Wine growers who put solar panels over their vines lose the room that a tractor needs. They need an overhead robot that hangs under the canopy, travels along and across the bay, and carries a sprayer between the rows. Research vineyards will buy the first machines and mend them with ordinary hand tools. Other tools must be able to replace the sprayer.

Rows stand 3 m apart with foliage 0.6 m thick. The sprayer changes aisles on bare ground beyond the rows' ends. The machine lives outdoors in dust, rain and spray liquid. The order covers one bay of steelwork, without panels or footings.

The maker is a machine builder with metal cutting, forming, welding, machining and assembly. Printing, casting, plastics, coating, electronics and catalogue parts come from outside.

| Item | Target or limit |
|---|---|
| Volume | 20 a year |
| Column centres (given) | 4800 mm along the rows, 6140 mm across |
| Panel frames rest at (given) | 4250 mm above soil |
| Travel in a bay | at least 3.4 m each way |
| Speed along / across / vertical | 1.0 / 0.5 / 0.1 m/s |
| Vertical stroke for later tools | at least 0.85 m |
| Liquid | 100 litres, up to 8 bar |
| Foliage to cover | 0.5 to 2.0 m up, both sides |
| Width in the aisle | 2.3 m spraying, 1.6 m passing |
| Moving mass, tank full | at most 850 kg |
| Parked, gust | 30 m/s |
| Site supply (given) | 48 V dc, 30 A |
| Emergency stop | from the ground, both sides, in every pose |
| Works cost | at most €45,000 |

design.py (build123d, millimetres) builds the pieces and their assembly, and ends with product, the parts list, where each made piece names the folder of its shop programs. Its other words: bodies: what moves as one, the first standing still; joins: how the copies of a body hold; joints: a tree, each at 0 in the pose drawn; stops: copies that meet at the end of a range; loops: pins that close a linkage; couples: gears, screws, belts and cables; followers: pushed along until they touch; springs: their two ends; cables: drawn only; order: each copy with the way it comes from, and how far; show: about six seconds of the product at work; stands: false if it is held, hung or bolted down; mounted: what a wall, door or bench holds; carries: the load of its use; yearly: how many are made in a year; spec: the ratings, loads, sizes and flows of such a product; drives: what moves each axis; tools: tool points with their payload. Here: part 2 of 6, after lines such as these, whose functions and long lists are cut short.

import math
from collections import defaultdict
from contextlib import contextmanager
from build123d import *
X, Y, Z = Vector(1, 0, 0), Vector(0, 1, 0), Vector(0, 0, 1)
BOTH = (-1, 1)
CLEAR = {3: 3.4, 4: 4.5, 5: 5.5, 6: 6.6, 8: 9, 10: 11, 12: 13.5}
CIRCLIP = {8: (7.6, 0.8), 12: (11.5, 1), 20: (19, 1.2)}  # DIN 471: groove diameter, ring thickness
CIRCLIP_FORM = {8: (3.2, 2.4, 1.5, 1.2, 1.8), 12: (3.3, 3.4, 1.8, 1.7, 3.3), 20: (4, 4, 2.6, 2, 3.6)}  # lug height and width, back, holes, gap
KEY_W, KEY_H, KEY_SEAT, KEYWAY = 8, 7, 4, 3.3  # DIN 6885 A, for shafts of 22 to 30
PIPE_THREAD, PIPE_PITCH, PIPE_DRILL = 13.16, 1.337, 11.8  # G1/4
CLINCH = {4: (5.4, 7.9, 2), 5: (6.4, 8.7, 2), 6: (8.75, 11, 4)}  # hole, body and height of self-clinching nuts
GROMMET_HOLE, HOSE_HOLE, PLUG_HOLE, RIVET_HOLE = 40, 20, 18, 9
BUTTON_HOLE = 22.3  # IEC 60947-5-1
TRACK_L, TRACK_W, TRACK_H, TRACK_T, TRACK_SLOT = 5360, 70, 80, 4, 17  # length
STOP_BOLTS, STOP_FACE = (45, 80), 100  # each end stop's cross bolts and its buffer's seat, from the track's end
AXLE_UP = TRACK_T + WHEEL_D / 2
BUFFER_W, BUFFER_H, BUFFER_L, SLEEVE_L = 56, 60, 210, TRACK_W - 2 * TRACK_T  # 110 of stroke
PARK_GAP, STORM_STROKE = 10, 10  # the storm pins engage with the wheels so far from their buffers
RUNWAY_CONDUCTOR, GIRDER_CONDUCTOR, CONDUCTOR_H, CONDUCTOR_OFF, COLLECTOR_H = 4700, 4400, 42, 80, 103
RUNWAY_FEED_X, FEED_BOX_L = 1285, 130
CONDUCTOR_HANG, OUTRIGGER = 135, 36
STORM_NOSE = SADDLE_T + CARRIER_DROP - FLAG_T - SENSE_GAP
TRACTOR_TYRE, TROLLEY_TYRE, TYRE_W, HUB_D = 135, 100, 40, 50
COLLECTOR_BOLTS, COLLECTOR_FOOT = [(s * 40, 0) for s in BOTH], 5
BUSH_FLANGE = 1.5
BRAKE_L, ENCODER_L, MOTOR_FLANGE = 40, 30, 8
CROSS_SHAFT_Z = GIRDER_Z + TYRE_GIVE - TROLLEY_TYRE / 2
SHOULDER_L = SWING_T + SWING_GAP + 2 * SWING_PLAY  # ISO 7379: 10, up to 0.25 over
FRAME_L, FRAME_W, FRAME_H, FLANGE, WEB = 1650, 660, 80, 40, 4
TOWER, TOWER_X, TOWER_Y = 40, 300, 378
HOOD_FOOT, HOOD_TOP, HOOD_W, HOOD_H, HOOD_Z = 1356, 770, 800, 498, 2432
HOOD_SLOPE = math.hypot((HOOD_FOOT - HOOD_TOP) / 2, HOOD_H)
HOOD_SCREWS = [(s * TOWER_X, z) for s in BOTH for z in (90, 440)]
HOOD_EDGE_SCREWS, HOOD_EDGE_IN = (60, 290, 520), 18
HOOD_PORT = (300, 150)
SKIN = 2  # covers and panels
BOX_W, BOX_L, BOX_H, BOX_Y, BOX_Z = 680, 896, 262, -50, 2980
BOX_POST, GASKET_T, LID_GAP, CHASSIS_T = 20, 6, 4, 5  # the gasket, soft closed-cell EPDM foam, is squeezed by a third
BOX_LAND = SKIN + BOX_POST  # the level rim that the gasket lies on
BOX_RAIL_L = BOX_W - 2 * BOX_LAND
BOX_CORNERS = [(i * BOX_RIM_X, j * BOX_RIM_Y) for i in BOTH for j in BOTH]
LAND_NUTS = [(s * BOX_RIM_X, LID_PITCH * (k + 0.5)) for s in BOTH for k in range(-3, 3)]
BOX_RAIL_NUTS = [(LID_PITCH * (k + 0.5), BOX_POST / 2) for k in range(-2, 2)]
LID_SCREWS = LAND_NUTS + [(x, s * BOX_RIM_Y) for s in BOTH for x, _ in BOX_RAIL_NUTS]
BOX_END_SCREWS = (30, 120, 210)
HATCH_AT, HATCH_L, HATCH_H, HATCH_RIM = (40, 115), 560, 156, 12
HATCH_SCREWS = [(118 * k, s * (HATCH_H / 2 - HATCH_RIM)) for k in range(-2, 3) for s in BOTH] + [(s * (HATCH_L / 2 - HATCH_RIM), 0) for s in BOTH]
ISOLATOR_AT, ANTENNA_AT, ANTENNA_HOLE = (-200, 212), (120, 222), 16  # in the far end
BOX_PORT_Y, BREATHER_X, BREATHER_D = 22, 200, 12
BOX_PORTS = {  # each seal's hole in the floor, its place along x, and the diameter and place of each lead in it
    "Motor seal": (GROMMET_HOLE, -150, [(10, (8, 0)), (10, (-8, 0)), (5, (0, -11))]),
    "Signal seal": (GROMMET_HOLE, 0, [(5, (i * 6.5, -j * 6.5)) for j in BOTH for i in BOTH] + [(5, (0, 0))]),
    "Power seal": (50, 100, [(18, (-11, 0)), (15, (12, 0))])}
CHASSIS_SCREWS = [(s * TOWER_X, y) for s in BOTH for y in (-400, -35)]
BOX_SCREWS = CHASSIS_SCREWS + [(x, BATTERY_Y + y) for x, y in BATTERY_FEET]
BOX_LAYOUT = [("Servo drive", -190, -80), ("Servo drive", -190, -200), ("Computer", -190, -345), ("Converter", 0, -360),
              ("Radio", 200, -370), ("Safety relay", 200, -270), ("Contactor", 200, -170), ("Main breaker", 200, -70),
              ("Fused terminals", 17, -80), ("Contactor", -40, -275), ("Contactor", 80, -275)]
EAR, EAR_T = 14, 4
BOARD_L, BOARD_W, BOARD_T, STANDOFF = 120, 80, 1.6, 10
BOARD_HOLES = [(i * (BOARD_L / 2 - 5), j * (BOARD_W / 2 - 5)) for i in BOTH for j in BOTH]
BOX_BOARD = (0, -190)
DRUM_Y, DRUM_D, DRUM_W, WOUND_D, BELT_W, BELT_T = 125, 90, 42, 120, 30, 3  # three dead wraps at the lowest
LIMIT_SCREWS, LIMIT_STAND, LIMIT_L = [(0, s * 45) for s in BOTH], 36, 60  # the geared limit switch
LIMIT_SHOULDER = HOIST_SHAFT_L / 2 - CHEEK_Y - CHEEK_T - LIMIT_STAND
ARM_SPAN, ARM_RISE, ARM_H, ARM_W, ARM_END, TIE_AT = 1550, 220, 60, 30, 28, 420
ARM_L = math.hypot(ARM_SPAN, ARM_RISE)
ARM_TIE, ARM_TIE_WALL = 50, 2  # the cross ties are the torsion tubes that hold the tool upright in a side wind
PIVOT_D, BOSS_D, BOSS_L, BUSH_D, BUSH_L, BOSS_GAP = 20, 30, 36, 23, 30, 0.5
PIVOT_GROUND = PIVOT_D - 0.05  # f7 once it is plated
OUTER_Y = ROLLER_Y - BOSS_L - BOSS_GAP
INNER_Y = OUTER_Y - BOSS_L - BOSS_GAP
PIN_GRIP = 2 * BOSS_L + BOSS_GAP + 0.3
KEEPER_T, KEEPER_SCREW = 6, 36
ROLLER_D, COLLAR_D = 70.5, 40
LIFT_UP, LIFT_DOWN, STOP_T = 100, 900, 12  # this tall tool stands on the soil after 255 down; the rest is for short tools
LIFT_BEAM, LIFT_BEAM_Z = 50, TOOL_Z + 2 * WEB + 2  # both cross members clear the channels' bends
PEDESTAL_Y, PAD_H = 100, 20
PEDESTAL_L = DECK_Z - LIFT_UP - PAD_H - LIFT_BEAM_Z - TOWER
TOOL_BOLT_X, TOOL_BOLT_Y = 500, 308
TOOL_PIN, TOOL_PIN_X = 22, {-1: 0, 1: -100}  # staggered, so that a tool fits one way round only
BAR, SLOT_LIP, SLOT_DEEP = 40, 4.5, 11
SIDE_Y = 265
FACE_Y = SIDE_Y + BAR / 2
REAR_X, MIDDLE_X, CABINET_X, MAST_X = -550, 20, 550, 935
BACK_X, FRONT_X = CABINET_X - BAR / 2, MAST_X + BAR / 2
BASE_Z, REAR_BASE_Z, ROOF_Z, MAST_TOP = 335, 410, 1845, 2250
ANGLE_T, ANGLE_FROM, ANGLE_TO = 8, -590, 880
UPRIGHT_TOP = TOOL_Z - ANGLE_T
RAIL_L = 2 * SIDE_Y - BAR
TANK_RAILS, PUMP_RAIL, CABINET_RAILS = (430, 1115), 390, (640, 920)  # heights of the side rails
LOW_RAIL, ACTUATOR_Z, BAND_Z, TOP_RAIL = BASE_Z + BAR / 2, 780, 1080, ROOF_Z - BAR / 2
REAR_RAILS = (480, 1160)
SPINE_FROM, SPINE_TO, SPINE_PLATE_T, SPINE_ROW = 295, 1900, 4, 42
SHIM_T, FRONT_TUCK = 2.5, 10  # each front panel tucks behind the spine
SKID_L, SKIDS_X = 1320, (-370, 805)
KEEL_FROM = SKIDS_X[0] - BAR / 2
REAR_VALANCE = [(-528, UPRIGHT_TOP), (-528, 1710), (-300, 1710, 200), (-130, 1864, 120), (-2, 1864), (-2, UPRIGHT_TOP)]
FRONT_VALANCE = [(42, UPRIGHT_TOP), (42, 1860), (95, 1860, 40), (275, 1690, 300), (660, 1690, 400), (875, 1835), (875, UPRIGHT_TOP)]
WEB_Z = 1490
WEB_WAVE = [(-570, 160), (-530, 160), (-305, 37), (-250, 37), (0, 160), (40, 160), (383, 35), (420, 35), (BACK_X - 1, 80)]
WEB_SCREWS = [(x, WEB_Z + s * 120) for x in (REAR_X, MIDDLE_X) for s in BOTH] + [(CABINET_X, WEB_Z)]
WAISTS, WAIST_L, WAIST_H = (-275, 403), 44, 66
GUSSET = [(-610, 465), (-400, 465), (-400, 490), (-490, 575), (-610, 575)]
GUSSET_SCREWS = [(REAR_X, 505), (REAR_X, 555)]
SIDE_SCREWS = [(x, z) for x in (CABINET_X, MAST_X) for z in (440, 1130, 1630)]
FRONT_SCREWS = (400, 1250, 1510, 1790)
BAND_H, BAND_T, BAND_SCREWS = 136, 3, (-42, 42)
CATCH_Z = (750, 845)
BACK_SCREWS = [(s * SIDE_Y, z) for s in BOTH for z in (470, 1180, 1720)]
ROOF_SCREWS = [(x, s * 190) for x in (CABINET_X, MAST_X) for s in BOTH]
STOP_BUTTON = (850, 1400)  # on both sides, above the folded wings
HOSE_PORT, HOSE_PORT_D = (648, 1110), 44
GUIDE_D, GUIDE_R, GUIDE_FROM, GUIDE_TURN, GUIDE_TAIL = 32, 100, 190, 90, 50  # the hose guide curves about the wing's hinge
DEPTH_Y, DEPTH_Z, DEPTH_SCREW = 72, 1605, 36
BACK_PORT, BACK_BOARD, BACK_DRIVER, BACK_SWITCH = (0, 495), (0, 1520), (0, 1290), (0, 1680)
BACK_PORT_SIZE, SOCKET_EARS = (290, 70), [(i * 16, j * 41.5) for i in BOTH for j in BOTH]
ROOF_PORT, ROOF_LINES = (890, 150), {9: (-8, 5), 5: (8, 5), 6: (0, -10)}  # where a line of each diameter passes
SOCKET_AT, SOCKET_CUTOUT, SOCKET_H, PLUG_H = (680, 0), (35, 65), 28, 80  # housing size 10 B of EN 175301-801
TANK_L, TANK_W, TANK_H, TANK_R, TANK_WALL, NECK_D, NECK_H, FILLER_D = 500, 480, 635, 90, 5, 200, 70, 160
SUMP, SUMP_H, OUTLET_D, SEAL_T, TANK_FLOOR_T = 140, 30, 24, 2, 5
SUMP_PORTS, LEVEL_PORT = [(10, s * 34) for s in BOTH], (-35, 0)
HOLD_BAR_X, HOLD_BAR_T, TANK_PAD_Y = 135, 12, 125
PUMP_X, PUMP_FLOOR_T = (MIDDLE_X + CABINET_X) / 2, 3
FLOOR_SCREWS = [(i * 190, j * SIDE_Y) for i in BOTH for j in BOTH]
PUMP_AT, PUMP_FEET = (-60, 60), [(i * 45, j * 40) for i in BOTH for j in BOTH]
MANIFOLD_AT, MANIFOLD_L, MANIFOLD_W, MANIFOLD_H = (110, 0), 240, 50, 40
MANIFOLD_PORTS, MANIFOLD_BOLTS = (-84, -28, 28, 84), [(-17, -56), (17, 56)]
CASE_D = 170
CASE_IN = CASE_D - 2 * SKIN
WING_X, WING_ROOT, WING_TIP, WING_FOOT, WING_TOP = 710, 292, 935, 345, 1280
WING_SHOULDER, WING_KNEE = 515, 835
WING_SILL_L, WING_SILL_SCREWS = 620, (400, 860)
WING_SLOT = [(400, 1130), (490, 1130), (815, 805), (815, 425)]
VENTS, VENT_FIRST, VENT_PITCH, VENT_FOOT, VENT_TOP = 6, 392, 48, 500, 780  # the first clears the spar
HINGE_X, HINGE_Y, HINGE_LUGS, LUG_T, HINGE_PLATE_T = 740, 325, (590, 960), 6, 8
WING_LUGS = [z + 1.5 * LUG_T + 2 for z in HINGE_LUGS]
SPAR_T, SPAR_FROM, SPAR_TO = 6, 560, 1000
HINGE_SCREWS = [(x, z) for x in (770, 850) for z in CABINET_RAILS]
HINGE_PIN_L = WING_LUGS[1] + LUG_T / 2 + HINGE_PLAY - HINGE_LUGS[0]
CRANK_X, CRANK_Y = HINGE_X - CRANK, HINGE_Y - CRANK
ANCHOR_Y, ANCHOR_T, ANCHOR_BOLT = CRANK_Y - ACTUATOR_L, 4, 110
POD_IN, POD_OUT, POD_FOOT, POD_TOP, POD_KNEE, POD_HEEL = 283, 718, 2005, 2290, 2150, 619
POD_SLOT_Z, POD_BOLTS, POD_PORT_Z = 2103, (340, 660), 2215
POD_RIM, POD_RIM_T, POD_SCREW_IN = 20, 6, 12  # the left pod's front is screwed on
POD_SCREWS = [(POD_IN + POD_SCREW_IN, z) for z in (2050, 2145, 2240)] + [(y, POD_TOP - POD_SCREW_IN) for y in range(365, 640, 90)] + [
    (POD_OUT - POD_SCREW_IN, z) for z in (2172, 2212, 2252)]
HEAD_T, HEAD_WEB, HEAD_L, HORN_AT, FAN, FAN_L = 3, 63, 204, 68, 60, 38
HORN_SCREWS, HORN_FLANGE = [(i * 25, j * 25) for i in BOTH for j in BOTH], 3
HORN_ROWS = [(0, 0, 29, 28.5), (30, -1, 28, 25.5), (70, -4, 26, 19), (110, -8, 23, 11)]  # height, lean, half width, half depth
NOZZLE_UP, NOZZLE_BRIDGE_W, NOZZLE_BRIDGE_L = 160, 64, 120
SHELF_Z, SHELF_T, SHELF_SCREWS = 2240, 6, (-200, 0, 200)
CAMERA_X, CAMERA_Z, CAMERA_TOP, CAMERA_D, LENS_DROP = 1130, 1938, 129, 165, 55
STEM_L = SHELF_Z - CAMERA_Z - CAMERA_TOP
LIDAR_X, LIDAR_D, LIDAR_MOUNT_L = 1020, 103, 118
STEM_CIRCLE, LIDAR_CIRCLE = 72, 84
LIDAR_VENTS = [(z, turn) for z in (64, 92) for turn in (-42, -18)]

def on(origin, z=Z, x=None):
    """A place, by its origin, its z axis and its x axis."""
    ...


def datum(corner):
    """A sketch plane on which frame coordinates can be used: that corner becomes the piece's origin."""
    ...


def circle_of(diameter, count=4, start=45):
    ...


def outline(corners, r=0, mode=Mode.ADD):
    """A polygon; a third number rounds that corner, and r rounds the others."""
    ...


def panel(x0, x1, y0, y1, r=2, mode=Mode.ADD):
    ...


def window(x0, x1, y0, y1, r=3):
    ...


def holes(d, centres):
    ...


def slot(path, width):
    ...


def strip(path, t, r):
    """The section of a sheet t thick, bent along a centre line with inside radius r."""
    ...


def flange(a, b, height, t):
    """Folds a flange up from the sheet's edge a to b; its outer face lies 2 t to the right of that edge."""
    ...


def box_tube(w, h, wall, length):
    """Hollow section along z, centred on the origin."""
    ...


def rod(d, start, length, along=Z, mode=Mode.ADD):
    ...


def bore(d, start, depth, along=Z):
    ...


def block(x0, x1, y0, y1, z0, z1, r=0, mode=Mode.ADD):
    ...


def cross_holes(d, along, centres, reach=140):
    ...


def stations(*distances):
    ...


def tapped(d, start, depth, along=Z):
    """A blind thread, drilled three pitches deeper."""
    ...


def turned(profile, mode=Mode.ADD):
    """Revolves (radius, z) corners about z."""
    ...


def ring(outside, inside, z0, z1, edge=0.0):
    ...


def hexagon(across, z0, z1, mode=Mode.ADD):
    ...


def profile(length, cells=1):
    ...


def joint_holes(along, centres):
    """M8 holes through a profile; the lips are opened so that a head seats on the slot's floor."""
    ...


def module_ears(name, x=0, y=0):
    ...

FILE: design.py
def make_hood_side():
    """Lies on its outer face; the sloping flanges carry the hood's ends."""
    inset = 3 * SKIN * HOOD_SLOPE / HOOD_H
    foot, top = Vector(HOOD_FOOT / 2 - inset, 0), Vector(HOOD_TOP / 2 - inset, HOOD_H)
    up = (top - foot).normalized()
    with BuildPart() as side:
        with BuildSketch():
            crown = foot + up * (HOOD_SLOPE - 4)
            outline([(0, 0), (foot.X, 0), (crown.X, crown.Y), (0, crown.Y)])
        extrude(amount=SKIN)
        flange(foot + up * 10, top - up * 14, 30, SKIN)
        for d in HOOD_EDGE_SCREWS:
            with Locations(on(Vector(HOOD_FOOT / 2, 0, HOOD_EDGE_IN) + up * d, up.cross(Z), Z)):
                Cylinder(CLINCH[5][0] / 2, 12, mode=Mode.SUBTRACT)
        mirror(about=Plane.YZ)
        cross_holes(CLEAR[6], Z, HOOD_SCREWS, 10)
    return side.part


def make_hood_end():
    """Lies on its outer face, x running up the slope."""
    turn = math.asin(HOOD_H / HOOD_SLOPE)
    ridge = HOOD_SLOPE - SKIN / 2 * math.tan(turn / 2)
    lip = HOOD_TOP / 2 - TOWER_X - TOWER / 2 - 3
    with BuildPart() as end:
        with BuildSketch(Plane.XZ):
            strip([(2, SKIN / 2), (ridge, SKIN / 2), (ridge + lip * math.cos(turn), SKIN / 2 + lip * math.sin(turn))], SKIN, SKIN)
        extrude(amount=HOOD_W / 2, both=True)
        cross_holes(CLEAR[5], Z, [(d, s * (HOOD_W / 2 - HOOD_EDGE_IN)) for d in HOOD_EDGE_SCREWS for s in BOTH], 10)
        cross_holes(44, Z, [((CROSS_SHAFT_Z - HOOD_Z) / math.sin(turn), 0)], 10)
        cross_holes(GROMMET_HOLE, Z, [HOOD_PORT], 10)
    return end.part


def make_box_body():
    wall, top = (BOX_W - SKIN) / 2, BOX_H - SKIN / 2
    side = [(wall, SKIN / 2), (wall, top), (BOX_W / 2 - BOX_LAND, top)]
    with BuildPart() as body:
        with BuildSketch(Plane.XZ):
            strip([(-x, z) for x, z in side[::-1]] + side, SKIN, SKIN)
        extrude(amount=BOX_L / 2, both=True)
        cross_holes(CLINCH[5][0], Z, [(x, y, top) for x, y in LAND_NUTS], 10)
        cross_holes(CLEAR[6], Z, BOX_SCREWS, 10)
        for hole, x, _ in BOX_PORTS.values():
            cross_holes(hole, Z, [(x, BOX_PORT_Y)], 10)
        cross_holes(BREATHER_D + 0.3, Z, [(BREATHER_X, BOX_PORT_Y)], 10)
    return body.part


def make_box_post():
    with BuildPart() as post:
        block(-BOX_POST / 2, BOX_POST / 2, -BOX_POST / 2, BOX_POST / 2, 2 * SKIN, BOX_H - 2 * SKIN)
        cross_holes(5, Y, stations(*BOX_END_SCREWS))
    return post.part


def make_box_rail():
    """A stock angle that carries the gasket's land across an end of the box; it lies on that land."""
    with BuildPart() as rail:
        with BuildSketch(Plane.YZ):
            outline([(0, 0), (BOX_POST, 0), (BOX_POST, SKIN), (SKIN, SKIN), (SKIN, BOX_POST), (0, BOX_POST)])
        extrude(amount=BOX_RAIL_L / 2, both=True)
        cross_holes(CLINCH[5][0], Z, BOX_RAIL_NUTS, 10)
    return rail.part


def box_end():
    panel(-BOX_W / 2, BOX_W / 2, 0, BOX_H)
    holes(CLEAR[5], [(x, z) for x, y in BOX_CORNERS if y > 0 for z in BOX_END_SCREWS])


def make_box_end():
    with BuildPart() as end:
        with BuildSketch():
            box_end()
            holes(BUTTON_HOLE, [ISOLATOR_AT])
            holes(ANTENNA_HOLE + 0.3, [ANTENNA_AT])
        extrude(amount=SKIN)
    return end.part


def make_hatch_end():
    with BuildPart() as end:
        with BuildSketch():
            box_end()
            with Locations(HATCH_AT):
                RectangleRounded(HATCH_L - 4 * HATCH_RIM, HATCH_H - 4 * HATCH_RIM, 8, mode=Mode.SUBTRACT)
                holes(CLINCH[5][0], HATCH_SCREWS)
        extrude(amount=SKIN)
    return end.part


def make_box_hatch():
    with BuildPart() as hatch:
        with BuildSketch():
            RectangleRounded(HATCH_L, HATCH_H, 4)
            holes(CLEAR[5], HATCH_SCREWS)
        extrude(amount=SKIN)
    return hatch.part


def make_lid_gasket():
    with BuildPart() as gasket:
        with BuildSketch():
            Rectangle(BOX_W, BOX_L + 2 * SKIN)
            RectangleRounded(BOX_W - 46, BOX_L - 42, 4, mode=Mode.SUBTRACT)
            holes(10.5, LID_SCREWS)
        extrude(amount=GASKET_T)
    return gasket.part


def make_box_lid():
    x, y = BOX_W / 2 + 1, BOX_L / 2 + SKIN + 1
    corners = [Vector(x, -y), Vector(x, y), Vector(-x, y), Vector(-x, -y)]
    with BuildPart() as lid:
        block(-x, x, -y, y, 0, SKIN)
        for a, b in zip(corners, corners[1:] + corners[:1]):
            relief = (b - a).normalized()
            flange(a + relief, b - relief, 24, SKIN)
        cross_holes(CLEAR[5], Z, LID_SCREWS, 10)
    return lid.part


def make_chassis_plate():
    with BuildPart() as plate:
        with BuildSketch():
            panel(-314, 314, -425, -15, 6)
            holes(CLEAR[6], CHASSIS_SCREWS)
            holes(4, [ear for name, x, y in BOX_LAYOUT for ear in module_ears(name, x, y)])
            holes(3, [(BOX_BOARD[0] + x, BOX_BOARD[1] + y) for x, y in BOARD_HOLES])
        extrude(amount=CHASSIS_T)
    return plate.part


def make_io_board():
    with BuildPart() as board:
        with BuildSketch():
            Rectangle(BOARD_L, BOARD_W)
            holes(3.2, BOARD_HOLES)
        extrude(amount=BOARD_T)
    return board.part


# ---------------------------------------------------------------- scissor lift

def make_scissor_arm():
    with BuildPart() as arm:
        box_tube(ARM_H, ARM_W, 2, round(ARM_L) + 2 * ARM_END)
        cross_holes(BOSS_D, Y, stations(-ARM_L / 2, 0, ARM_L / 2))
        cross_holes(CLEAR[5], Y, [(0, s * ARM_W / 2, z) for s in BOTH for z in (KEEPER_SCREW - ARM_L / 2, KEEPER_SCREW, ARM_L / 2 - KEEPER_SCREW)], 8)
    return arm.part


def make_pivot_boss():
    with BuildPart() as boss:
        ring(BOSS_D - 0.1, BUSH_D, -BOSS_L / 2, BOSS_L / 2, 0.5)
    return boss.part


def make_outer_tie():
    with BuildPart() as tie:
        box_tube(ARM_TIE, ARM_TIE, ARM_TIE_WALL, 2 * OUTER_Y - ARM_W)
        bore(4, (0, ARM_TIE / 2, 0), 6, -Y)  # vent
    return tie.part


def make_inner_tie():
    with BuildPart() as tie:
        box_tube(ARM_TIE, ARM_TIE, ARM_TIE_WALL, 2 * INNER_Y - ARM_W)
        bore(4, (0, ARM_TIE / 2, 0), 6, -Y)  # vent
    return tie.part


def headed_pin(d, head, grip, head_t=3):
    """The head bears on z = 0; the circlip's groove begins at -grip."""
    groove, thick = CIRCLIP[d]
    r, past = d / 2 - 0.03, -grip - thick - 0.1
    turned([(0, head_t), (head / 2, head_t), (head / 2, 0), (r, 0), (r, -grip), (groove / 2, -grip), (groove / 2, past), (r, past),
            (r, past - 2), (r - 1, past - 3), (0, past - 3)])


def make_scissor_pin():
    with BuildPart() as pin:
        headed_pin(PIVOT_D, BOSS_D, PIN_GRIP, KEEPER_T)
    return pin.part


def make_keeper_plate():
    """Level with the pin's head and welded to it from the outer face, so that it stands clear over the boss's weld."""
    with BuildPart() as keeper:
        with BuildSketch():
            outline([(-22, -22, 20), (18, -22, 20), (KEEPER_SCREW + 10, -8, 6), (KEEPER_SCREW + 10, 8, 6), (18, 22, 20), (-22, 22, 20)])
            holes(BOSS_D + 0.3, [(0, 0)])
            holes(5, [(KEEPER_SCREW, 0)])  # the screw's tip stands in a hole of the arm, so the pin can't turn
        extrude(amount=KEEPER_T)
    return keeper.part


def make_pivot_shaft():
    with BuildPart() as shaft:
        Cylinder(PIVOT_GROUND / 2, FRAME_W - 2 * WEB - 2)
        chamfer(shaft.edges().filter_by(GeomType.CIRCLE), 1)
    return shaft.part


def make_shaft_collar():
    with BuildPart() as collar:
        ring(COLLAR_D, PIVOT_D + 0.3, -BOSS_L / 2, BOSS_L / 2, 0.5)
        bore(8, (COLLAR_D / 2, 0, 0), 15, -X)
    return collar.part


def make_scissor_roller():
    """Its rims are bevelled to clear the channel's bends."""
    a, b, half = PIVOT_D / 2 + 0.1, ROLLER_D / 2, BOSS_L / 2 - 0.3
    side = [(b, half - WEB), (b - WEB, half), (a + 1, half), (a, half - 1)]
    with BuildPart() as roller:
        turned([(r, -z) for r, z in side[::-1]] + side)
    return roller.part


def make_roller_stop():
    with BuildPart() as stop:
        with BuildSketch():
            panel(WEB - FRAME_H / 2, FRAME_H / 2 - WEB, WEB, FLANGE - 2, WEB + 2)
        extrude(amount=STOP_T / 2, both=True)
    return stop.part


def make_lifting_beam():
    with BuildPart() as beam:
        box_tube(LIFT_BEAM, LIFT_BEAM, 4, FRAME_W - 2 * WEB)
        cross_holes(CLEAR[12], Y, stations(-DRUM_Y, DRUM_Y))
    return beam.part


def make_pedestal_beam():
    with BuildPart() as beam:
        box_tube(TOWER, TOWER, 3, FRAME_W - 2 * WEB)
    return beam.part


def make_pedestal():
    with BuildPart() as pedestal:
        rod(20, (0, 0, 0), PEDESTAL_L)
        tapped(8, (0, 0, PEDESTAL_L), 20, -Z)
    return pedestal.part


# ---------------------------------------------------------------- module frame

def top_angle(pin):
    """Carries the module under the lower frame; its origin lies midway between the two bolts."""
    leg = FRAME_W / 2 - TOOL_BOLT_Y + 14 + ANGLE_T / 2
    with BuildSketch(Plane.YZ.offset(ANGLE_FROM)) as section:
        strip([(SIDE_Y - BAR / 2 - TOOL_BOLT_Y, ANGLE_T / 2), (leg, ANGLE_T / 2), (leg, ANGLE_T + FRAME_H)], ANGLE_T, 14)
    extrude(section.sketch, amount=ANGLE_TO - ANGLE_FROM)
    with BuildSketch() as cuts:
        with Locations(*[(s * TOOL_BOLT_X, 0) for s in BOTH]):
            Circle(CLEAR[12] / 2)
        with Locations((pin, 0), *[(x, SIDE_Y - TOOL_BOLT_Y) for x in (REAR_X, MIDDLE_X, CABINET_X)]):
            Circle(CLEAR[8] / 2)
        with Locations(*[(x, -4) for x in range(-450, 851, 50) if x not in (pin, TOOL_BOLT_X)]):
            SlotOverall(30, 10)
    extrude(cuts.sketch, amount=ANGLE_T, mode=Mode.SUBTRACT)


def make_left_top_angle():
    with BuildPart() as angle:
        top_angle(TOOL_PIN_X[1])
    return angle.part


def make_right_top_angle():
    with BuildPart() as angle:
        top_angle(TOOL_PIN_X[-1])
        mirror(about=Plane.XZ, mode=Mode.REPLACE)
    return angle.part


def make_locating_pin():
    """Its point finds the hole from 10 aside."""
    r = TOOL_PIN / 2 - 0.25
    with BuildPart() as pin:
        turned([(0, 0), (r, 0), (r, 14), (1, 50), (0, 50)])
        tapped(8, (0, 0, 0), 15)
    return pin.part


def make_rear_valance():
    with BuildPart() as valance:
        with BuildSketch(datum(REAR_VALANCE[0])):
            outline(REAR_VALANCE)
        extrude(amount=SKIN)
    return valance.part


def make_front_valance():
    with BuildPart() as valance:
        with BuildSketch(datum(FRONT_VALANCE[0])):
            outline(FRONT_VALANCE)
        extrude(amount=SKIN)
    return valance.part


def upright(foot, top, side_rails, cross_rails):
    profile(top - foot)
    joint_holes(X, stations(*[z - foot for z in side_rails]))
    joint_holes(Y, stations(*[z - foot for z in cross_rails]))
    bore(8, (0, 0, top - foot), 24, -Z)


def make_rear_upright():
    with BuildPart() as bar:
        upright(REAR_BASE_Z, UPRIGHT_TOP, TANK_RAILS, REAR_RAILS)
    return bar.part


def make_middle_upright():
    with BuildPart() as bar:
        upright(BASE_Z, UPRIGHT_TOP, (*TANK_RAILS, PUMP_RAIL), [LOW_RAIL])
    return bar.part


def make_cabinet_upright():
    with BuildPart() as bar:
        upright(BASE_Z, UPRIGHT_TOP, (PUMP_RAIL, *CABINET_RAILS), (LOW_RAIL, ACTUATOR_Z, TOP_RAIL))
    return bar.part


def make_mast():
    with BuildPart() as bar:
        upright(BASE_Z, MAST_TOP, CABINET_RAILS, (LOW_RAIL, BAND_Z, TOP_RAIL))
    return bar.part


def rail(length):
    profile(length)
    bore(8, (0, 0, 0), 24)
    bore(8, (0, 0, length), 24, -Z)


def make_rail():
    with BuildPart() as bar:
        rail(RAIL_L)
    return bar.part


def make_drilled_rail():
    with BuildPart() as bar:
        rail(RAIL_L)
        cross_holes(CLEAR[8], Y, stations(*[(RAIL_L + s * BAR) / 2 for s in BOTH]))
    return bar.part


def make_anchor_rail():
    with BuildPart() as bar:
        rail(RAIL_L)
        cross_holes(CLEAR[8], Y, stations(*[RAIL_L / 2 + s * ANCHOR_BOLT for s in BOTH]))
    return bar.part


def make_tank_rail():
    with BuildPart() as bar:
        rail(MIDDLE_X - REAR_X - BAR)
    return bar.part


def make_cabinet_rail():
    with BuildPart() as bar:
        rail(MAST_X - CABINET_X - BAR)
    return bar.part


def make_pod_beam():
    half = POD_OUT - 10
    with BuildPart() as bar:
        profile(2 * half)
        joint_holes(Y, stations(half - SIDE_Y, half + SIDE_Y))
        joint_holes(X, stations(*[half + s * y for s in BOTH for y in POD_BOLTS]))
    return bar.part


def make_skid():
    with BuildPart() as bar:
        profile(SKID_L)
        joint_holes(Y, stations(*[(SKID_L + s * BAR) / 2 for s in BOTH]))
    return bar.part


def make_keel():
    with BuildPart() as bar:
        profile(FRONT_X - KEEL_FROM, 2)
        joint_holes(Y, [(s * BAR / 2, 0, x - KEEL_FROM) for s in BOTH for x in (MIDDLE_X, CABINET_X, MAST_X)])
        cross_holes(CLEAR[8], Y, [(s * BAR / 2, 0, x - KEEL_FROM) for s in BOTH for x in SKIDS_X])
    return bar.part


def make_spine():
    with BuildPart() as bar:
        profile(SPINE_TO - SPINE_FROM, 2)
        cross_holes(CLEAR[6], Y, [(s * BAR / 2, 0, z - SPINE_FROM) for s in BOTH for z in (LOW_RAIL, BAND_Z, TOP_RAIL)])
    return bar.part


def make_spine_plate():
    with BuildPart() as plate:
        with BuildSketch():
            RectangleRounded(2 * BAR - 4, 2 * SPINE_ROW + 34, 4)
            holes(CLEAR[6], [(s * BAR / 2, k * SPINE_ROW) for s in BOTH for k in (-1, 0, 1)])
        extrude(amount=SPINE_PLATE_T)
    return plate.part


def make_spine_shim():
    with BuildPart() as shim:
        with BuildSketch():
            RectangleRounded(2 * (BAR - FRONT_TUCK - 1), BAR - 4, 2)
            holes(CLEAR[6], [(s * BAR / 2, 0) for s in BOTH])
        extrude(amount=SHIM_T)
    return shim.part


def make_diamond_web():
    wave = WEB_WAVE + [(BACK_X - 1, 18), (CABINET_X + 15, 18)]
    with BuildPart() as web:
        with BuildSketch(datum((0, WEB_Z))):
            outline([(x, WEB_Z - h) for x, h in wave] + [(x, WEB_Z + h) for x, h in wave[::-1]], 2)
            holes(CLEAR[6], WEB_SCREWS)
        extrude(amount=3)
    return web.part


def make_waist_plate():
    with BuildPart() as plate:
        with BuildSketch():
            RectangleRounded(WAIST_L, WAIST_H, 2)
        extrude(amount=3)
    return plate.part


def make_gusset():
    with BuildPart() as gusset:
        with BuildSketch(datum(GUSSET[0])):
            outline(GUSSET, 6)
            outline([(-515, 482), (-425, 482), (-500, 555)], 3, Mode.SUBTRACT)
            holes(CLEAR[6], GUSSET_SCREWS)
        extrude(amount=3)
    return gusset.part


def make_cabinet_side():
    with BuildPart() as side:
        with BuildSketch(datum((BACK_X, BASE_Z))):
            panel(BACK_X, FRONT_X, BASE_Z, ROOF_Z)
            window(BACK_X - 10, CABINET_X + 16, WEB_Z - 19, WEB_Z + 19, 2)
            window(CRANK_X - 45, CRANK_X + 20, ACTUATOR_Z - 32, ACTUATOR_Z + 32)
            holes(HOSE_PORT_D, [HOSE_PORT])
            holes(BUTTON_HOLE, [STOP_BUTTON])
            holes(CLEAR[6], SIDE_SCREWS + HINGE_SCREWS)
        extrude(amount=SKIN)
    return side.part


def make_cabinet_front():
    """One of two service panels, which come off without the spine."""
    with BuildPart() as front:
        with BuildSketch(datum((0, BASE_Z))):
            panel(BAR - FRONT_TUCK, FACE_Y + SKIN, BASE_Z, ROOF_Z)
            window(DEPTH_Y - 22, DEPTH_Y + 22, DEPTH_Z - 22, DEPTH_Z + 22)
            holes(CLEAR[4], [(DEPTH_Y, DEPTH_Z + k * DEPTH_SCREW) for k in BOTH])
            holes(CLEAR[6], [(SIDE_Y, z) for z in (*FRONT_SCREWS, *CATCH_Z, *[BAND_Z + d for d in BAND_SCREWS])])
        extrude(amount=SKIN)
    return front.part


def make_front_band():
    with BuildPart() as band:
        with BuildSketch():
            panel(BAR + 1 - SIDE_Y, BAR / 2, -BAND_H / 2, BAND_H / 2, 8)
            holes(CLEAR[6], [(0, z) for z in BAND_SCREWS])
        extrude(amount=BAND_T)
    return band.part


def make_front_catch():
    with BuildPart() as catch:
        with BuildSketch():
            panel(-70, 14, -14, 14, 4)
            holes(CLEAR[6], [(0, 0)])
        extrude(amount=BAND_T)
    return catch.part


def back_ears():
    return module_ears("Actuator driver", *BACK_DRIVER) + module_ears("Network switch", *BACK_SWITCH) + module_ears("Board case", *BACK_BOARD)


def make_cabinet_back():
    with BuildPart() as back:
        with BuildSketch(datum((0, BASE_Z))):
            panel(-FACE_Y, FACE_Y, PUMP_RAIL + 30, ROOF_Z)
            holes(CLEAR[6], BACK_SCREWS)
            holes(CLINCH[4][0], back_ears())
            with Locations(BACK_PORT):
                SlotOverall(*BACK_PORT_SIZE, mode=Mode.SUBTRACT)
        extrude(amount=SKIN)
    return back.part


def make_cabinet_roof():
    with BuildPart() as roof:
        with BuildSketch(datum((BACK_X, 0))):
            inner, outer, rear, front = RAIL_L / 2 - 1, FACE_Y + SKIN, CABINET_X + BAR / 2 + 1, MAST_X - BAR / 2 - 1
            side = [(BACK_X, inner), (rear, inner), (rear, outer), (front, outer), (front, inner), (FRONT_X, inner)]
            outline([(x, -y) for x, y in side] + side[::-1], 2)
            holes(CLEAR[6], ROOF_SCREWS)
            holes(GROMMET_HOLE, [(ROOF_PORT[0], s * ROOF_PORT[1]) for s in BOTH])
            with Locations(SOCKET_AT):
                RectangleRounded(*SOCKET_CUTOUT, 2, mode=Mode.SUBTRACT)
            holes(CLINCH[4][0], [Vector(SOCKET_AT) + ear for ear in SOCKET_EARS])
        extrude(amount=SKIN)
    return roof.part

def make_cabinet_floor():
    with BuildPart() as floor:
        with BuildSketch(datum((BACK_X, 0))):
            panel(BACK_X, FRONT_X, 1 - RAIL_L / 2, RAIL_L / 2 - 1)
            holes(CLEAR[8], [(x, s * BAR / 2) for x in (CABINET_X, MAST_X) for s in BOTH])
        extrude(amount=SKIN)
    return floor.part


# ---------------------------------------------------------------- liquid

def make_tank_floor():
    with BuildPart() as floor:
        with BuildSketch():
            RectangleRounded(440, 2 * FACE_Y - 2, 6)
            RectangleRounded(SUMP + 12, SUMP + 12, 36, mode=Mode.SUBTRACT)
            holes(CLEAR[6], FLOOR_SCREWS)
        extrude(amount=TANK_FLOOR_T)
    return floor.part


def tank_form(inset):
    """The tank's body, sump and neck, all moved inward by inset."""
    with BuildPart() as form:
        with Locations((0, 0, TANK_H / 2)):
            Box(TANK_L - 2 * inset, TANK_W - 2 * inset, TANK_H - 2 * inset)
        fillet(form.edges(), TANK_R - inset)
        half = SUMP / 2 - inset
        block(-half, half, -half, half, inset - SUMP_H, 20, 30 - inset)
        rod(NECK_D - 2 * inset, (0, 0, TANK_H - 20), 20 + NECK_H - inset)
        levels = form.faces().filter_by(Plane.XY).sort_by(Axis.Z)
        roots = [edge for face in levels[1:3] for edge in face.inner_wires()[0].edges()]
        fillet(levels[0].edges() + levels[3].edges(), 12 - inset)
        fillet(roots, 6 + inset)
    return form.part


def make_tank():
    with BuildPart() as tank:
        add(tank_form(0))
        add(tank_form(TANK_WALL), mode=Mode.SUBTRACT)
        bore(FILLER_D, (0, 0, TANK_H), NECK_H)
        for x, y in (*SUMP_PORTS, LEVEL_PORT):
            bore(OUTLET_D + 1, (x, y, -SUMP_H), 10)
    return tank.part


def make_hold_bar():
    with BuildPart() as bar:
        with BuildSketch():
            RectangleRounded(30, 2 * FACE_Y - 6, 4)
            holes(CLEAR[6], [(0, s * SIDE_Y) for s in BOTH])
            holes(CLEAR[8], [(0, s * TANK_PAD_Y) for s in BOTH])
        extrude(amount=HOLD_BAR_T)
    return bar.part


def make_pump_floor():
    with BuildPart() as floor:
        with BuildSketch():
            RectangleRounded(RAIL_L - 14, 2 * FACE_Y - 2, 6)
            holes(CLEAR[6], FLOOR_SCREWS)
            holes(CLEAR[6], [(PUMP_AT[0] + x, PUMP_AT[1] + y) for x, y in PUMP_FEET])
            holes(CLEAR[6], [(MANIFOLD_AT[0] + x, MANIFOLD_AT[1] + y) for x, y in MANIFOLD_BOLTS])
        extrude(amount=PUMP_FLOOR_T)
    return floor.part


def make_manifold():
    with BuildPart() as manifold:
        Box(MANIFOLD_W, MANIFOLD_L, MANIFOLD_H)
        cross_holes(PIPE_DRILL, Y, [(0, 0, 0)], MANIFOLD_L)
        for s in BOTH:
            bore(PIPE_THREAD, (0, s * MANIFOLD_L / 2, 0), 12, Y * -s)
        for y in MANIFOLD_PORTS:
            bore(PIPE_THREAD, (0, y, MANIFOLD_H / 2), 12, -Z)
            bore(PIPE_DRILL, (0, y, MANIFOLD_H / 2), MANIFOLD_H / 2 - 1, -Z)
        cross_holes(CLEAR[6], Z, MANIFOLD_BOLTS)
    return manifold.part


# ---------------------------------------------------------------- wings, pods and heads

def make_wing_plate():
    with BuildPart() as plate:
        with BuildSketch(datum((WING_ROOT, WING_FOOT))):
            outline([(WING_ROOT, WING_FOOT), (WING_TIP, WING_FOOT), (WING_TIP, WING_KNEE), (WING_SHOULDER, WING_TOP), (WING_ROOT, WING_TOP)], 4)
            slot(WING_SLOT, 7)
            for k in range(VENTS):
                slot([(VENT_FIRST + k * VENT_PITCH, z) for z in (VENT_FOOT, VENT_TOP)], 16)
            slot([(430, 890), (430, 940)], 6)
            holes(22, [(440, 838)])
            for z in (405, 1130):
                slot([(WING_ROOT + 14, z), (WING_ROOT + 30, z)], 8)
            for z in WING_LUGS:
                window(HINGE_Y - 22, HINGE_Y + 52, z - 7, z + 7)  # the lugs are welded to the spar through these
        extrude(amount=SKIN)
    return plate.part


def make_wing_band():
    mid = SKIN / 2
    with BuildPart() as band:
        with BuildSketch(datum((WING_ROOT, WING_FOOT))):
            strip([(WING_TIP - 5, WING_FOOT + mid), (WING_ROOT + mid, WING_FOOT + mid), (WING_ROOT + mid, WING_TOP - mid),
                   (WING_SHOULDER - 3, WING_TOP - mid)], SKIN, SKIN)
        extrude(amount=CASE_IN / 2, both=True)
        with BuildSketch(Plane.YZ):
            with Locations((HOSE_PORT[1] - WING_FOOT, 0)):
                SlotOverall(82, GUIDE_D + 0.1, rotation=90)  # for the hose guide of a left or a right wing
            with Locations(*[(ACTUATOR_Z - WING_FOOT, s * CASE_IN / 2) for s in BOTH]):
                RectangleRounded(60, 120, 3)  # for the crank lugs of a left or a right wing
        extrude(amount=SKIN, mode=Mode.SUBTRACT)
        cross_holes(CLEAR[6], Y, [(y - WING_ROOT, 0, s * (CASE_IN / 2 - 1.5 * BAR)) for y in WING_SILL_SCREWS for s in BOTH], 10)
    return band.part


def make_wing_sill():
    with BuildPart() as bar:
        profile(WING_SILL_L, 2)
    return bar.part


def guide_point(turn, run=0, r=GUIDE_R):
    """So many degrees round the hose guide's bend and so far on along the tangent, from the left wing's hinge."""
    return Vector(r, run).rotate(Axis.Z, GUIDE_FROM + turn)


def make_hose_guide():
    """Swings through the cabinet's side with the wing, so that no hose or lead lies in the closing gap."""
    start = guide_point(0, -GUIDE_TAIL)
    with BuildPart() as guide:
        with BuildLine():
            Line(start, guide_point(0))
            CenterArc((0, 0), GUIDE_R, GUIDE_FROM, GUIDE_TURN)
            Line(guide_point(GUIDE_TURN), guide_point(GUIDE_TURN, GUIDE_TAIL))
        with BuildSketch(Plane(start, x_dir=Z, z_dir=guide_point(0) - start)):
            Circle(GUIDE_D / 2)
            Circle(GUIDE_D / 2 - SKIN, mode=Mode.SUBTRACT)
        sweep()
    return guide.part


def make_wing_spar():
    """Lies inside the wing's root, and leads the actuator's push from the crank lugs to the hinge."""
    with BuildPart() as spar:
        with BuildSketch():
            strip([(CASE_IN - 3, SPAR_T / 2), (SPAR_T / 2, SPAR_T / 2), (SPAR_T / 2, 86)], SPAR_T, 9)
        extrude(amount=(SPAR_TO - SPAR_FROM) / 2, both=True)
    return spar.part


def make_hinge_plate():
    foot, top = HINGE_LUGS[0] - 10, HINGE_LUGS[1] + 16
    with BuildPart() as plate:
        with BuildSketch(datum((HINGE_X, HINGE_LUGS[0]))):
            outline([(WING_X + 6, foot), (850, foot, 120), (FRONT_X - 5, 680), (FRONT_X - 5, top), (WING_X + 6, top)], 4)
            holes(CLEAR[6], HINGE_SCREWS)
        extrude(amount=HINGE_PLATE_T)
    return plate.part


def make_fixed_lug():
    root = HINGE_Y - FACE_Y - SKIN - HINGE_PLATE_T
    with BuildPart() as lug:
        with BuildSketch():
            outline([(-17, root), (-17, -17, 15), (17, -17, 15), (80, root - 10, 4), (80, root)])
            holes(12.1, [(0, 0)])
        extrude(amount=LUG_T / 2, both=True)
    return lug.part


def make_wing_lug():
    root = WING_X - SKIN - HINGE_X
    with BuildPart() as lug:
        with BuildSketch():
            outline([(root, 18), (root, -48), (18, -14, 16), (18, 18, 16)])
            holes(14, [(0, 0)])
        extrude(amount=LUG_T / 2, both=True)
    return lug.part


def make_crank_lug():
    root = CRANK_Y - WING_ROOT - SKIN
    with BuildPart() as lug:
        with BuildSketch():
            outline([(-36, root), (14, root), (12, 12, 10), (-10, 12, 10)])
            holes(8, [(0, 0)])
        extrude(amount=LUG_T / 2, both=True)
    return lug.part


def make_hinge_pin():
    with BuildPart() as pin:
        rod(12, (0, 0, 0), HINGE_PIN_L)
        chamfer(pin.edges().filter_by(GeomType.CIRCLE), 1)
        tapped(6, (0, 0, 0), 14)
        tapped(6, (0, 0, HINGE_PIN_L), 14, -Z)
    return pin.part


def make_anchor_plate():
    with BuildPart() as plate:
        with BuildSketch(datum((CABINET_X, 0))):
            ear, arm = ANCHOR_BOLT + 14, ANCHOR_Y + 12
            side = [(BACK_X + 2, ear), (CABINET_X + 18, ear), (CABINET_X + 18, arm), (CRANK_X + 13, arm)]
            outline(side + [(x, -y) for x, y in side[::-1]], 8)
            holes(CLEAR[8], [(CABINET_X, s * ANCHOR_BOLT) for s in BOTH])
            holes(8, [(CRANK_X, s * ANCHOR_Y) for s in BOTH])
        extrude(amount=ANCHOR_T)
    return plate.part


def pod_side():
    outline([(POD_IN, POD_FOOT), (POD_HEEL, POD_FOOT), (POD_OUT, POD_KNEE), (POD_OUT, POD_TOP), (POD_IN, POD_TOP)], 4)
    slot([(340, POD_SLOT_Z), (660, POD_SLOT_Z)], 7)


def make_pod_front():
    with BuildPart() as plate:
        with BuildSketch(datum((POD_IN, POD_FOOT))):
            pod_side()
        extrude(amount=SKIN)
    return plate.part


def make_pod_cover():
    with BuildPart() as plate:
        with BuildSketch(datum((POD_IN, POD_FOOT))):
            pod_side()
            holes(CLEAR[5], POD_SCREWS)
        extrude(amount=SKIN)
    return plate.part


def make_pod_rim():
    inner, outer, top = POD_IN + SKIN, POD_OUT - SKIN, POD_TOP - SKIN
    with BuildPart() as rim:
        with BuildSketch(datum((POD_IN, POD_FOOT))):
            outline([(inner, POD_FOOT + 20), (inner + POD_RIM, POD_FOOT + 20), (inner + POD_RIM, top - POD_RIM), (outer - POD_RIM, top - POD_RIM),
                     (outer - POD_RIM, POD_KNEE + 12), (outer, POD_KNEE + 12), (outer, top), (inner, top)], 3)
            holes(5, POD_SCREWS)
        extrude(amount=POD_RIM_T)
    return rim.part


def make_pod_back():
    with BuildPart() as plate:
        with BuildSketch(datum((POD_IN, POD_FOOT))):
            pod_side()
            holes(CLEAR[8], [(y, MAST_TOP + BAR / 2) for y in POD_BOLTS])
        extrude(amount=SKIN)
    return plate.part


def make_pod_band():
    mid = SKIN / 2
    with BuildPart() as band:
        with BuildSketch(datum((POD_IN, POD_FOOT))):
            strip([(POD_IN + mid, POD_FOOT + 5), (POD_IN + mid, POD_TOP - mid), (POD_OUT - mid, POD_TOP - mid), (POD_OUT - mid, POD_KNEE + 2)], SKIN, SKIN)
        extrude(amount=CASE_IN / 2, both=True)
        cross_holes(GROMMET_HOLE, X, [(0, POD_PORT_Z - POD_FOOT, 0)], 10)
        cross_holes(12, X, [(0, 60 + 32 * k, 0) for k in range(4)], 10)
    return band.part


def make_head_carrier():
    """The clamp's axis is x; the spray leaves along z."""
    wall, web = (CASE_IN - HEAD_T) / 2, HEAD_WEB - HEAD_T / 2
    with BuildPart() as carrier:
        with BuildSketch(Plane.XZ):
            strip([(-wall, -18), (-wall, web), (wall, web), (wall, -18)], HEAD_T, 4)
        extrude(amount=HEAD_L / 2, both=True)
        with BuildSketch(Plane.YZ):
            for s in BOTH:
                outline([(s * 22, -18), (s * HEAD_L / 2, -18), (s * HEAD_L / 2, HEAD_WEB - 26)])
        extrude(amount=CASE_IN, both=True, mode=Mode.SUBTRACT)
        cross_holes(8.75, X, [(0, 0, 0)], CASE_D)  # clinch nuts
        cross_holes(FAN - 6, Z, [(0, s * HORN_AT, web) for s in BOTH], 10)
        cross_holes(CLEAR[4], Z, [(x, s * (HORN_AT + y), web) for s in BOTH for x, y in HORN_SCREWS], 10)
        cross_holes(HOSE_HOLE, Z, [(0, 0, web)], 10)
    return carrier.part


def make_nozzle_bridge():
    wall, top = (NOZZLE_BRIDGE_L - HEAD_T) / 2, NOZZLE_UP - HEAD_WEB - HEAD_T / 2
    with BuildPart() as bridge:
        with BuildSketch(Plane.XZ):
            strip([(-wall, 0), (-wall, top), (wall, top), (wall, 0)], HEAD_T, 4)
        extrude(amount=NOZZLE_BRIDGE_W / 2, both=True)
        cross_holes(12, Z, [(0, 0, top)], 10)
    return bridge.part


def make_spray_shield():
    with BuildPart() as shield:
        with BuildSketch():
            panel(0, 95, -36, 36, 4)
        extrude(amount=SKIN)
    return shield.part


def horn_form(inset):
    """Leans toward the nozzle, which lies at -y, and flattens to a slit."""
    with BuildPart() as form:
        for z, y, wide, deep in HORN_ROWS:
            with BuildSketch(Plane((0, y, z))):
                Ellipse(wide - inset, deep - inset)
        loft()
    return form.part


def make_air_horn():
    with BuildPart() as horn:
        block(-FAN / 2, FAN / 2, -FAN / 2, FAN / 2, 0, HORN_FLANGE, 4)
        add(horn_form(0))
        add(horn_form(SKIN), mode=Mode.SUBTRACT)
        cross_holes(CLEAR[4], Z, HORN_SCREWS, 12)
    return horn.part


def make_sensor_shelf():
    """Its origin lies under the front face of the pod beam."""
    with BuildPart() as shelf:
        with BuildSketch(Plane.XZ):
            strip([(SHELF_T / 2, POD_TOP - SHELF_Z), (SHELF_T / 2, SHELF_T / 2), (CAMERA_X - FRONT_X + 50, SHELF_T / 2)], SHELF_T, 8)
        extrude(amount=POD_IN - 3, both=True)
        with BuildSketch():
            for s in BOTH:
                outline([(CASE_D - 40, s * POD_IN), (CASE_D - 40, s * 140), (CAMERA_X - FRONT_X + 50, s * 45), (CAMERA_X - FRONT_X + 50, s * POD_IN)])
        extrude(amount=SHELF_T, mode=Mode.SUBTRACT)
        cross_holes(CLEAR[6], X, [(0, y, MAST_TOP + BAR / 2 - SHELF_Z) for y in SHELF_SCREWS], 14)
        for x, circle in ((CAMERA_X - FRONT_X, STEM_CIRCLE), (LIDAR_X - FRONT_X, LIDAR_CIRCLE)):
            cross_holes(CLEAR[5], Z, [(x + u, v) for u, v in circle_of(circle, 3, 0)], 14)
        cross_holes(PLUG_HOLE, Z, [(CAMERA_X - FRONT_X, 0)], 14)
    return shelf.part


def make_camera_stem():
    with BuildPart() as stem:
        turned([(11.25, 0), (24, 0), (25, 1), (25, STEM_L - 45), (44, STEM_L - 18), (44, STEM_L), (11.25, STEM_L)])
        bore(24, (0, 0, 0), 20)
        for x, y in circle_of(STEM_CIRCLE, 3, 0):
            tapped(5, (x, y, STEM_L), 11, -Z)
    return stem.part


def make_lidar_mount():
    with BuildPart() as mount:
        turned([(3.3, 0), (49, 0), (50, 1), (50, LIDAR_MOUNT_L), (35, LIDAR_MOUNT_L), (35, LIDAR_MOUNT_L - 18), (46, LIDAR_MOUNT_L - 34), (46, 6), (3.3, 6)])
        for x, y in circle_of(LIDAR_CIRCLE, 3, 0):
            bore(3.8, (x, y, LIDAR_MOUNT_L), 15, -Z)
        for z, turn in LIDAR_VENTS:
            bore(12, (0, 0, z), LIDAR_D, X.rotate(Axis.Z, turn))
    return mount.part


# ---------------------------------------------------------------- bought parts

HEX = {4: (7, 2.8), 6: (10, 4), 8: (13, 5.3), 10: (16, 6.4), 12: (18, 7.5)}  # across flats, head height
NUT_HEIGHT = {4: (3.2, 5), 6: (5.2, 7), 8: (6.8, 9.2), 10: (8.4, 11.4), 12: (10.8, 14.4)}
SOCKET = {3: (5.5, 2.5), 4: (7, 3), 5: (8.5, 4), 6: (10, 5), 8: (13, 6), 10: (16, 8)}  # head diameter, key
BUTTON = {4: (7.6, 2.5), 5: (9.5, 3), 6: (10.5, 4), 8: (14, 5)}


def make_bolt(d, length):
    with BuildPart() as bolt:
        hexagon(HEX[d][0], 0, HEX[d][1])
        rod(d, (0, 0, 0), length, -Z)
    return bolt.part


def make_cap_screw(d, length):
    head, key = SOCKET[d]
    with BuildPart() as screw:
        turned([(0, -length), (d / 2, -length), (d / 2, 0), (head / 2, 0), (head / 2, d), (0, d)])
        hexagon(key, 0.45 * d, d, Mode.SUBTRACT)
    return screw.part


def make_button_screw(d, length):
    head, key = BUTTON[d]
    with BuildPart() as screw:
        turned([(0, -length), (d / 2, -length), (d / 2, 0), (head / 2, 0), (head / 2, 0.15 * d), (0.42 * d, 0.55 * d), (0, 0.55 * d)])
        hexagon(key, 0.2 * d, d, Mode.SUBTRACT)
    return screw.part


def make_sunk_screw(d, length):
    with BuildPart() as screw:
        turned([(0, -length), (d / 2, -length), (d / 2, -0.62 * d), (1.12 * d, 0), (0, 0)])
        hexagon(BUTTON[d][1], -0.44 * d, 0, Mode.SUBTRACT)
    return screw.part


def make_set_screw(d, length):
    with BuildPart() as screw:
        rod(d, (0, 0, 0), length, -Z)
        chamfer(screw.edges().group_by(Axis.Z)[0], 0.6)
        hexagon(d / 2, -d / 2, 0, Mode.SUBTRACT)
    return screw.part


def make_tapping_screw():
    with BuildPart() as screw:
        turned([(0, -16), (0.5, -16), (2.4, -12.2), (2.4, 0), (4.55, 0), (4.55, 2.3), (3, 4), (0, 4)])
        hexagon(3, 2, 4, Mode.SUBTRACT)
    return screw.part


def make_shoulder_screw():
    with BuildPart() as screw:
        turned([(0, -SHOULDER_L - 16), (5, -SHOULDER_L - 16), (5, -SHOULDER_L), (6, -SHOULDER_L), (6, 0), (9, 0), (9, 9), (0, 9)])
        hexagon(6, 4, 9, Mode.SUBTRACT)
    return screw.part


def make_lock_nut(d):
    with BuildPart() as nut:
        hexagon(HEX[d][0], 0, NUT_HEIGHT[d][0])
        rod(0.9 * HEX[d][0], (0, 0, 0), NUT_HEIGHT[d][1])
        bore(d, (0, 0, 0), NUT_HEIGHT[d][1])
    return nut.part


def make_plain_nut(d, across, height):
    with BuildPart() as nut:
        hexagon(across, 0, height)
        bore(d, (0, 0, 0), height)
    return nut.part


def make_rivet_nut():
    with BuildPart() as nut:
        turned([(3, -11.5), (RIVET_HOLE / 2, -11.5), (RIVET_HOLE / 2, 0), (3.6, 0), (3.6, -5), (3, -5)])  # as set, without rim and collar
    return nut.part


def make_hammer_nut():
    """Drawn turned; the profile's slot runs along x."""
    # Without the spring leaf that keeps it in place in an upright slot
    with BuildPart() as nut:
        turned([(3, -5), (7, -5), (9.5, -2.5), (9.5, 0), (3.85, 0), (3.85, 2.2), (3, 2.2)])
        Box(7.8, 20, 20, mode=Mode.INTERSECT)
    return nut.part


def make_clinch_nut(d):
    shank, body, height = CLINCH[d]
    with BuildPart() as nut:
        ring(shank, d, -0.9, 0)
        ring(body, d, 0, height)
    return nut.part


def make_ring(outside, inside, length):
    """Washers, plain bushes, bearing rings and sleeves."""
    with BuildPart() as part:
        ring(outside, inside, 0, length)
    return part.part


def make_circlip(d):
    groove, thick = CIRCLIP[d]
    lug, wide, back, hole, gap = CIRCLIP_FORM[d]
    inner, across = groove / 2, (gap + wide) / 2
    with BuildPart() as clip:
        with BuildSketch() as flat:
            with Locations((0, 0.2 * back)):
                Circle(inner + 0.8 * back)
            with Locations(*[(s * across, -0.6 * inner) for s in BOTH]):
                Rectangle(wide, inner + lug, align=(Align.CENTER, Align.MAX))
            Circle(inner + lug, mode=Mode.INTERSECT)
            Circle(inner, mode=Mode.SUBTRACT)
            Rectangle(gap, inner + 2 * lug, align=(Align.CENTER, Align.MAX), mode=Mode.SUBTRACT)
            fillet(flat.vertices(), 0.15 * back)
            holes(hole, [(s * across, -math.sqrt((inner + lug - hole) ** 2 - across**2)) for s in BOTH])
        extrude(amount=thick)
    return clip.part


def make_key(length):
    with BuildPart() as key:
        with BuildSketch():
            SlotOverall(length, KEY_W)
        extrude(amount=KEY_H)
    return key.part


def make_standoff():
    with BuildPart() as standoff:
        hexagon(5.5, 0, STANDOFF)
        rod(3, (0, 0, 0), 4, -Z)
        bore(3, (0, 0, STANDOFF), 7, -Z)
    return standoff.part


def make_port_grommet(length, width):
    with BuildPart() as grommet:
        for more, z0, z1 in ((3, -2, 0), (0, 0, SKIN), (3, SKIN, SKIN + 2)):
            with BuildSketch(Plane.XY.offset(z0)):
                SlotOverall(length + more, width + more)
                SlotOverall(length - 4, width - 4, mode=Mode.SUBTRACT)
            extrude(amount=z1 - z0)
    return grommet.part


def make_grommet(hole=GROMMET_HOLE, t=SKIN):
    r, lip = hole / 2, 1.5 if hole >= HOSE_HOLE else 0.8
    with BuildPart() as grommet:
        turned([(r - 2, -2), (r + lip, -2), (r + lip, 0), (r, 0), (r, t), (r + lip, t), (r + lip, t + 2), (r - 2, t + 2)])
    return grommet.part


def make_line_seal(hole, lines):
    """Drawn as fitted, stretched over its lines."""
    with BuildPart() as seal:
        rod(hole, (0, 0, -SKIN / 2), SKIN)
        for s in BOTH:
            rod(hole + 3, (0, 0, s * SKIN / 2), 2, Z * s)
        for d, centre in lines:
            cross_holes(d, Z, [centre])
    return seal.part


def make_box_seal(name):
    hole, _, lines = BOX_PORTS[name]
    return make_line_seal(hole, lines)


def make_breather():
    with BuildPart() as breather:
        hexagon(17, 0, 7)  # without its membrane, ports and O-ring
        rod(BREATHER_D, (0, 0, 0), 10, -Z)
        bore(7, (0, 0, 0), 10, -Z)
    return breather.part


def make_guide_grommet():
    a, b, rib = GUIDE_D / 2 - SKIN, GUIDE_D / 2, 0.35  # the rib grips the tube's raw bore
    with BuildPart() as grommet:
        turned([(a - 1, -10), (a - 0.3, -10), (a + rib, -7), (a + rib, -3), (a, -2), (a, 0), (b, 0), (b, 3), (a - 1, 3, 2.5)])
    return grommet.part


def make_rocker_bush():
    a = PIVOT_D / 2 + 0.03
    with BuildPart() as bush:
        turned([(a, -15), (BUSH_D / 2, -15), (BUSH_D / 2, 0), (15, 0), (15, BUSH_FLANGE), (a, BUSH_FLANGE)])
    return bush.part


def make_hinge_bush():
    with BuildPart() as bush:
        turned([(6.04, -2), (10, -2), (10, 0), (7, 0), (7, LUG_T), (6.04, LUG_T)])
    return bush.part


def make_cam_follower():
    with BuildPart() as follower:
        turned([(0, -16), (3, -16), (3, 0), (6, 0), (6, 0.6), (8, 0.6), (8, 11.6), (0, 11.6)])
        hexagon(4, 8, 12, Mode.SUBTRACT)
    return follower.part


def make_lift_buffer():
    with BuildPart() as buffer:
        turned([(0, -16), (4, -16), (4, 0), (15, 0), (15, PAD_H, 3), (0, PAD_H)])
    return buffer.part


def make_tank_pad():
    with BuildPart() as pad:
        turned([(0, 0), (20, 0), (20, 6), (7, 14), (4, 14), (4, 74), (0, 74)])
    return pad.part


def make_track_buffer(length):
    """The track's end lies at x = 0, its middle toward -x."""
    with BuildPart() as buffer:
        with BuildSketch(Plane.YZ.offset(-STOP_FACE)):
            RectangleRounded(BUFFER_W, BUFFER_H, 5)
        extrude(amount=-length)
    return buffer.part


def make_buffer_sleeve():
    with BuildPart() as shoe:
        with BuildSketch(Plane.YZ.offset(-STOP_FACE)):
            RectangleRounded(BUFFER_W, BUFFER_H, 5)
        extrude(amount=5)
        block(-STOP_FACE, -STOP_BOLTS[0], -BUFFER_W / 2, BUFFER_W / 2, -3, 3)
        for x in STOP_BOLTS:
            rod(18, (-x, -SLEEVE_L / 2, 0), SLEEVE_L, Y)
        cross_holes(12.5, Y, [(-x, 0, 0) for x in STOP_BOLTS])
    return shoe.part


def make_tyre(d):
    with BuildPart() as tyre:
        ring(d, HUB_D + 0.1, 0, TYRE_W, 1)
    return tyre.part


def make_track(length):
    """Lies with its slot upward."""
    with BuildPart() as track:
        with BuildSketch(Plane.YZ):
            side = [(TRACK_SLOT / 2, TRACK_H - TRACK_T / 2), ((TRACK_W - TRACK_T) / 2, TRACK_H - TRACK_T / 2), ((TRACK_W - TRACK_T) / 2, TRACK_T / 2)]
            strip(side + [(-y, z) for y, z in side[::-1]], TRACK_T, TRACK_T)
        extrude(amount=length / 2, both=True)
        cross_holes(12.5, Y, [(s * (length / 2 - d), 0, TRACK_H - AXLE_UP) for s in BOTH for d in STOP_BOLTS])
    return track.part


def make_conductor(length, hangers):
    """Runs along x, open below, with a hanger under each outrigger and a feed box at its +x end."""
    with BuildPart() as bar:
        with BuildSketch(Plane.YZ):
            panel(-18, 18, 0, CONDUCTOR_H, 4)
            window(-6, 6, -1, 32, 0)
        extrude(amount=length / 2, both=True)
        with BuildSketch(Plane.YZ.offset(length / 2)):
            panel(-24, 24, -4, CONDUCTOR_H + 10, 6)
            window(-6, 6, -5, 32, 0)
        extrude(amount=-FEED_BOX_L)
        for x in hangers:
            rod(16, (x, 0, CONDUCTOR_H), CONDUCTOR_HANG - CONDUCTOR_H)
            bore(8, (x, 0, CONDUCTOR_HANG), 13, -Z)
    return bar.part


def make_collector():
    top = COLLECTOR_H
    with BuildPart() as collector:
        block(-50, 50, -16, 16, 0, COLLECTOR_FOOT, 4)
        block(-22, 22, -14, 14, COLLECTOR_FOOT, 50, 3)
        with BuildSketch(Plane.XZ):
            outline([(-14, 50), (14, 50), (30, top + 5), (30, top + 32, 5), (-30, top + 32, 5), (-30, top + 5)])
        extrude(amount=4, both=True)
        cross_holes(CLEAR[6], Z, COLLECTOR_BOLTS, 12)
    return collector.part


def make_home_switch():
    with BuildPart() as switch:
        turned([(0, -50), (4, -50), (4, -45), (6, -45), (6, 0), (0, 0)])
    return switch.part


def make_storm_lock():
    """Its shoulder bears on z = 0."""
    with BuildPart() as lock:
        turned([(0, -70), (17, -70), (17, 0), (10, 0), (10, STORM_NOSE - 1), (5.03, STORM_NOSE - 1), (5.03, STORM_STROKE - 30),
                (8.03, STORM_STROKE - 30), (8.03, -55), (0, -55)])
    return lock.part


def make_storm_pin():
    with BuildPart() as pin:
        turned([(0, -55), (8, -55), (8, -30), (5, -30), (5, STORM_NOSE - 1), (4, STORM_NOSE), (0, STORM_NOSE)])
    return pin.part


def make_limit_case():
    with BuildPart() as case:
        block(-16, 16, -53, 53, 0, EAR_T, 6)
        block(-32, 32, -36, 36, 0, LIMIT_L, 8)
        bore(12.06, (0, 0, 0), 30)
        cross_holes(CLEAR[4], Z, LIMIT_SCREWS, 12)
    return case.part


def make_limit_shaft():
    with BuildPart() as shaft:
        turned([(0, LIMIT_SHOULDER - 12), (4, LIMIT_SHOULDER - 12), (4, LIMIT_SHOULDER), (6, LIMIT_SHOULDER), (6, 29), (0, 29)])
    return shaft.part


def make_motor_stator(m):
    """The flange lies on z = 0, the shaft points to -z."""
    half = m["frame"] / 2
    with BuildPart() as stator:
        block(-half, half, -half, half, 0, m["stator"], 3)
        for x, y in circle_of(m["circle"]):
            bore(CLEAR[m["screw"]], (x, y, 0), MOTOR_FLANGE)
            bore(m["frame"] / 3, (x * 1.15, y * 1.15, MOTOR_FLANGE), m["stator"])
        rod(m["pilot"] - 0.04, (0, 0, 0), 3, -Z)
        bore(m["shaft"] + 0.06, (0, 0, -3), m["stator"] + 3)
        bore(half + 5, (0, 0, 14), m["stator"] - 28)
    return stator.part
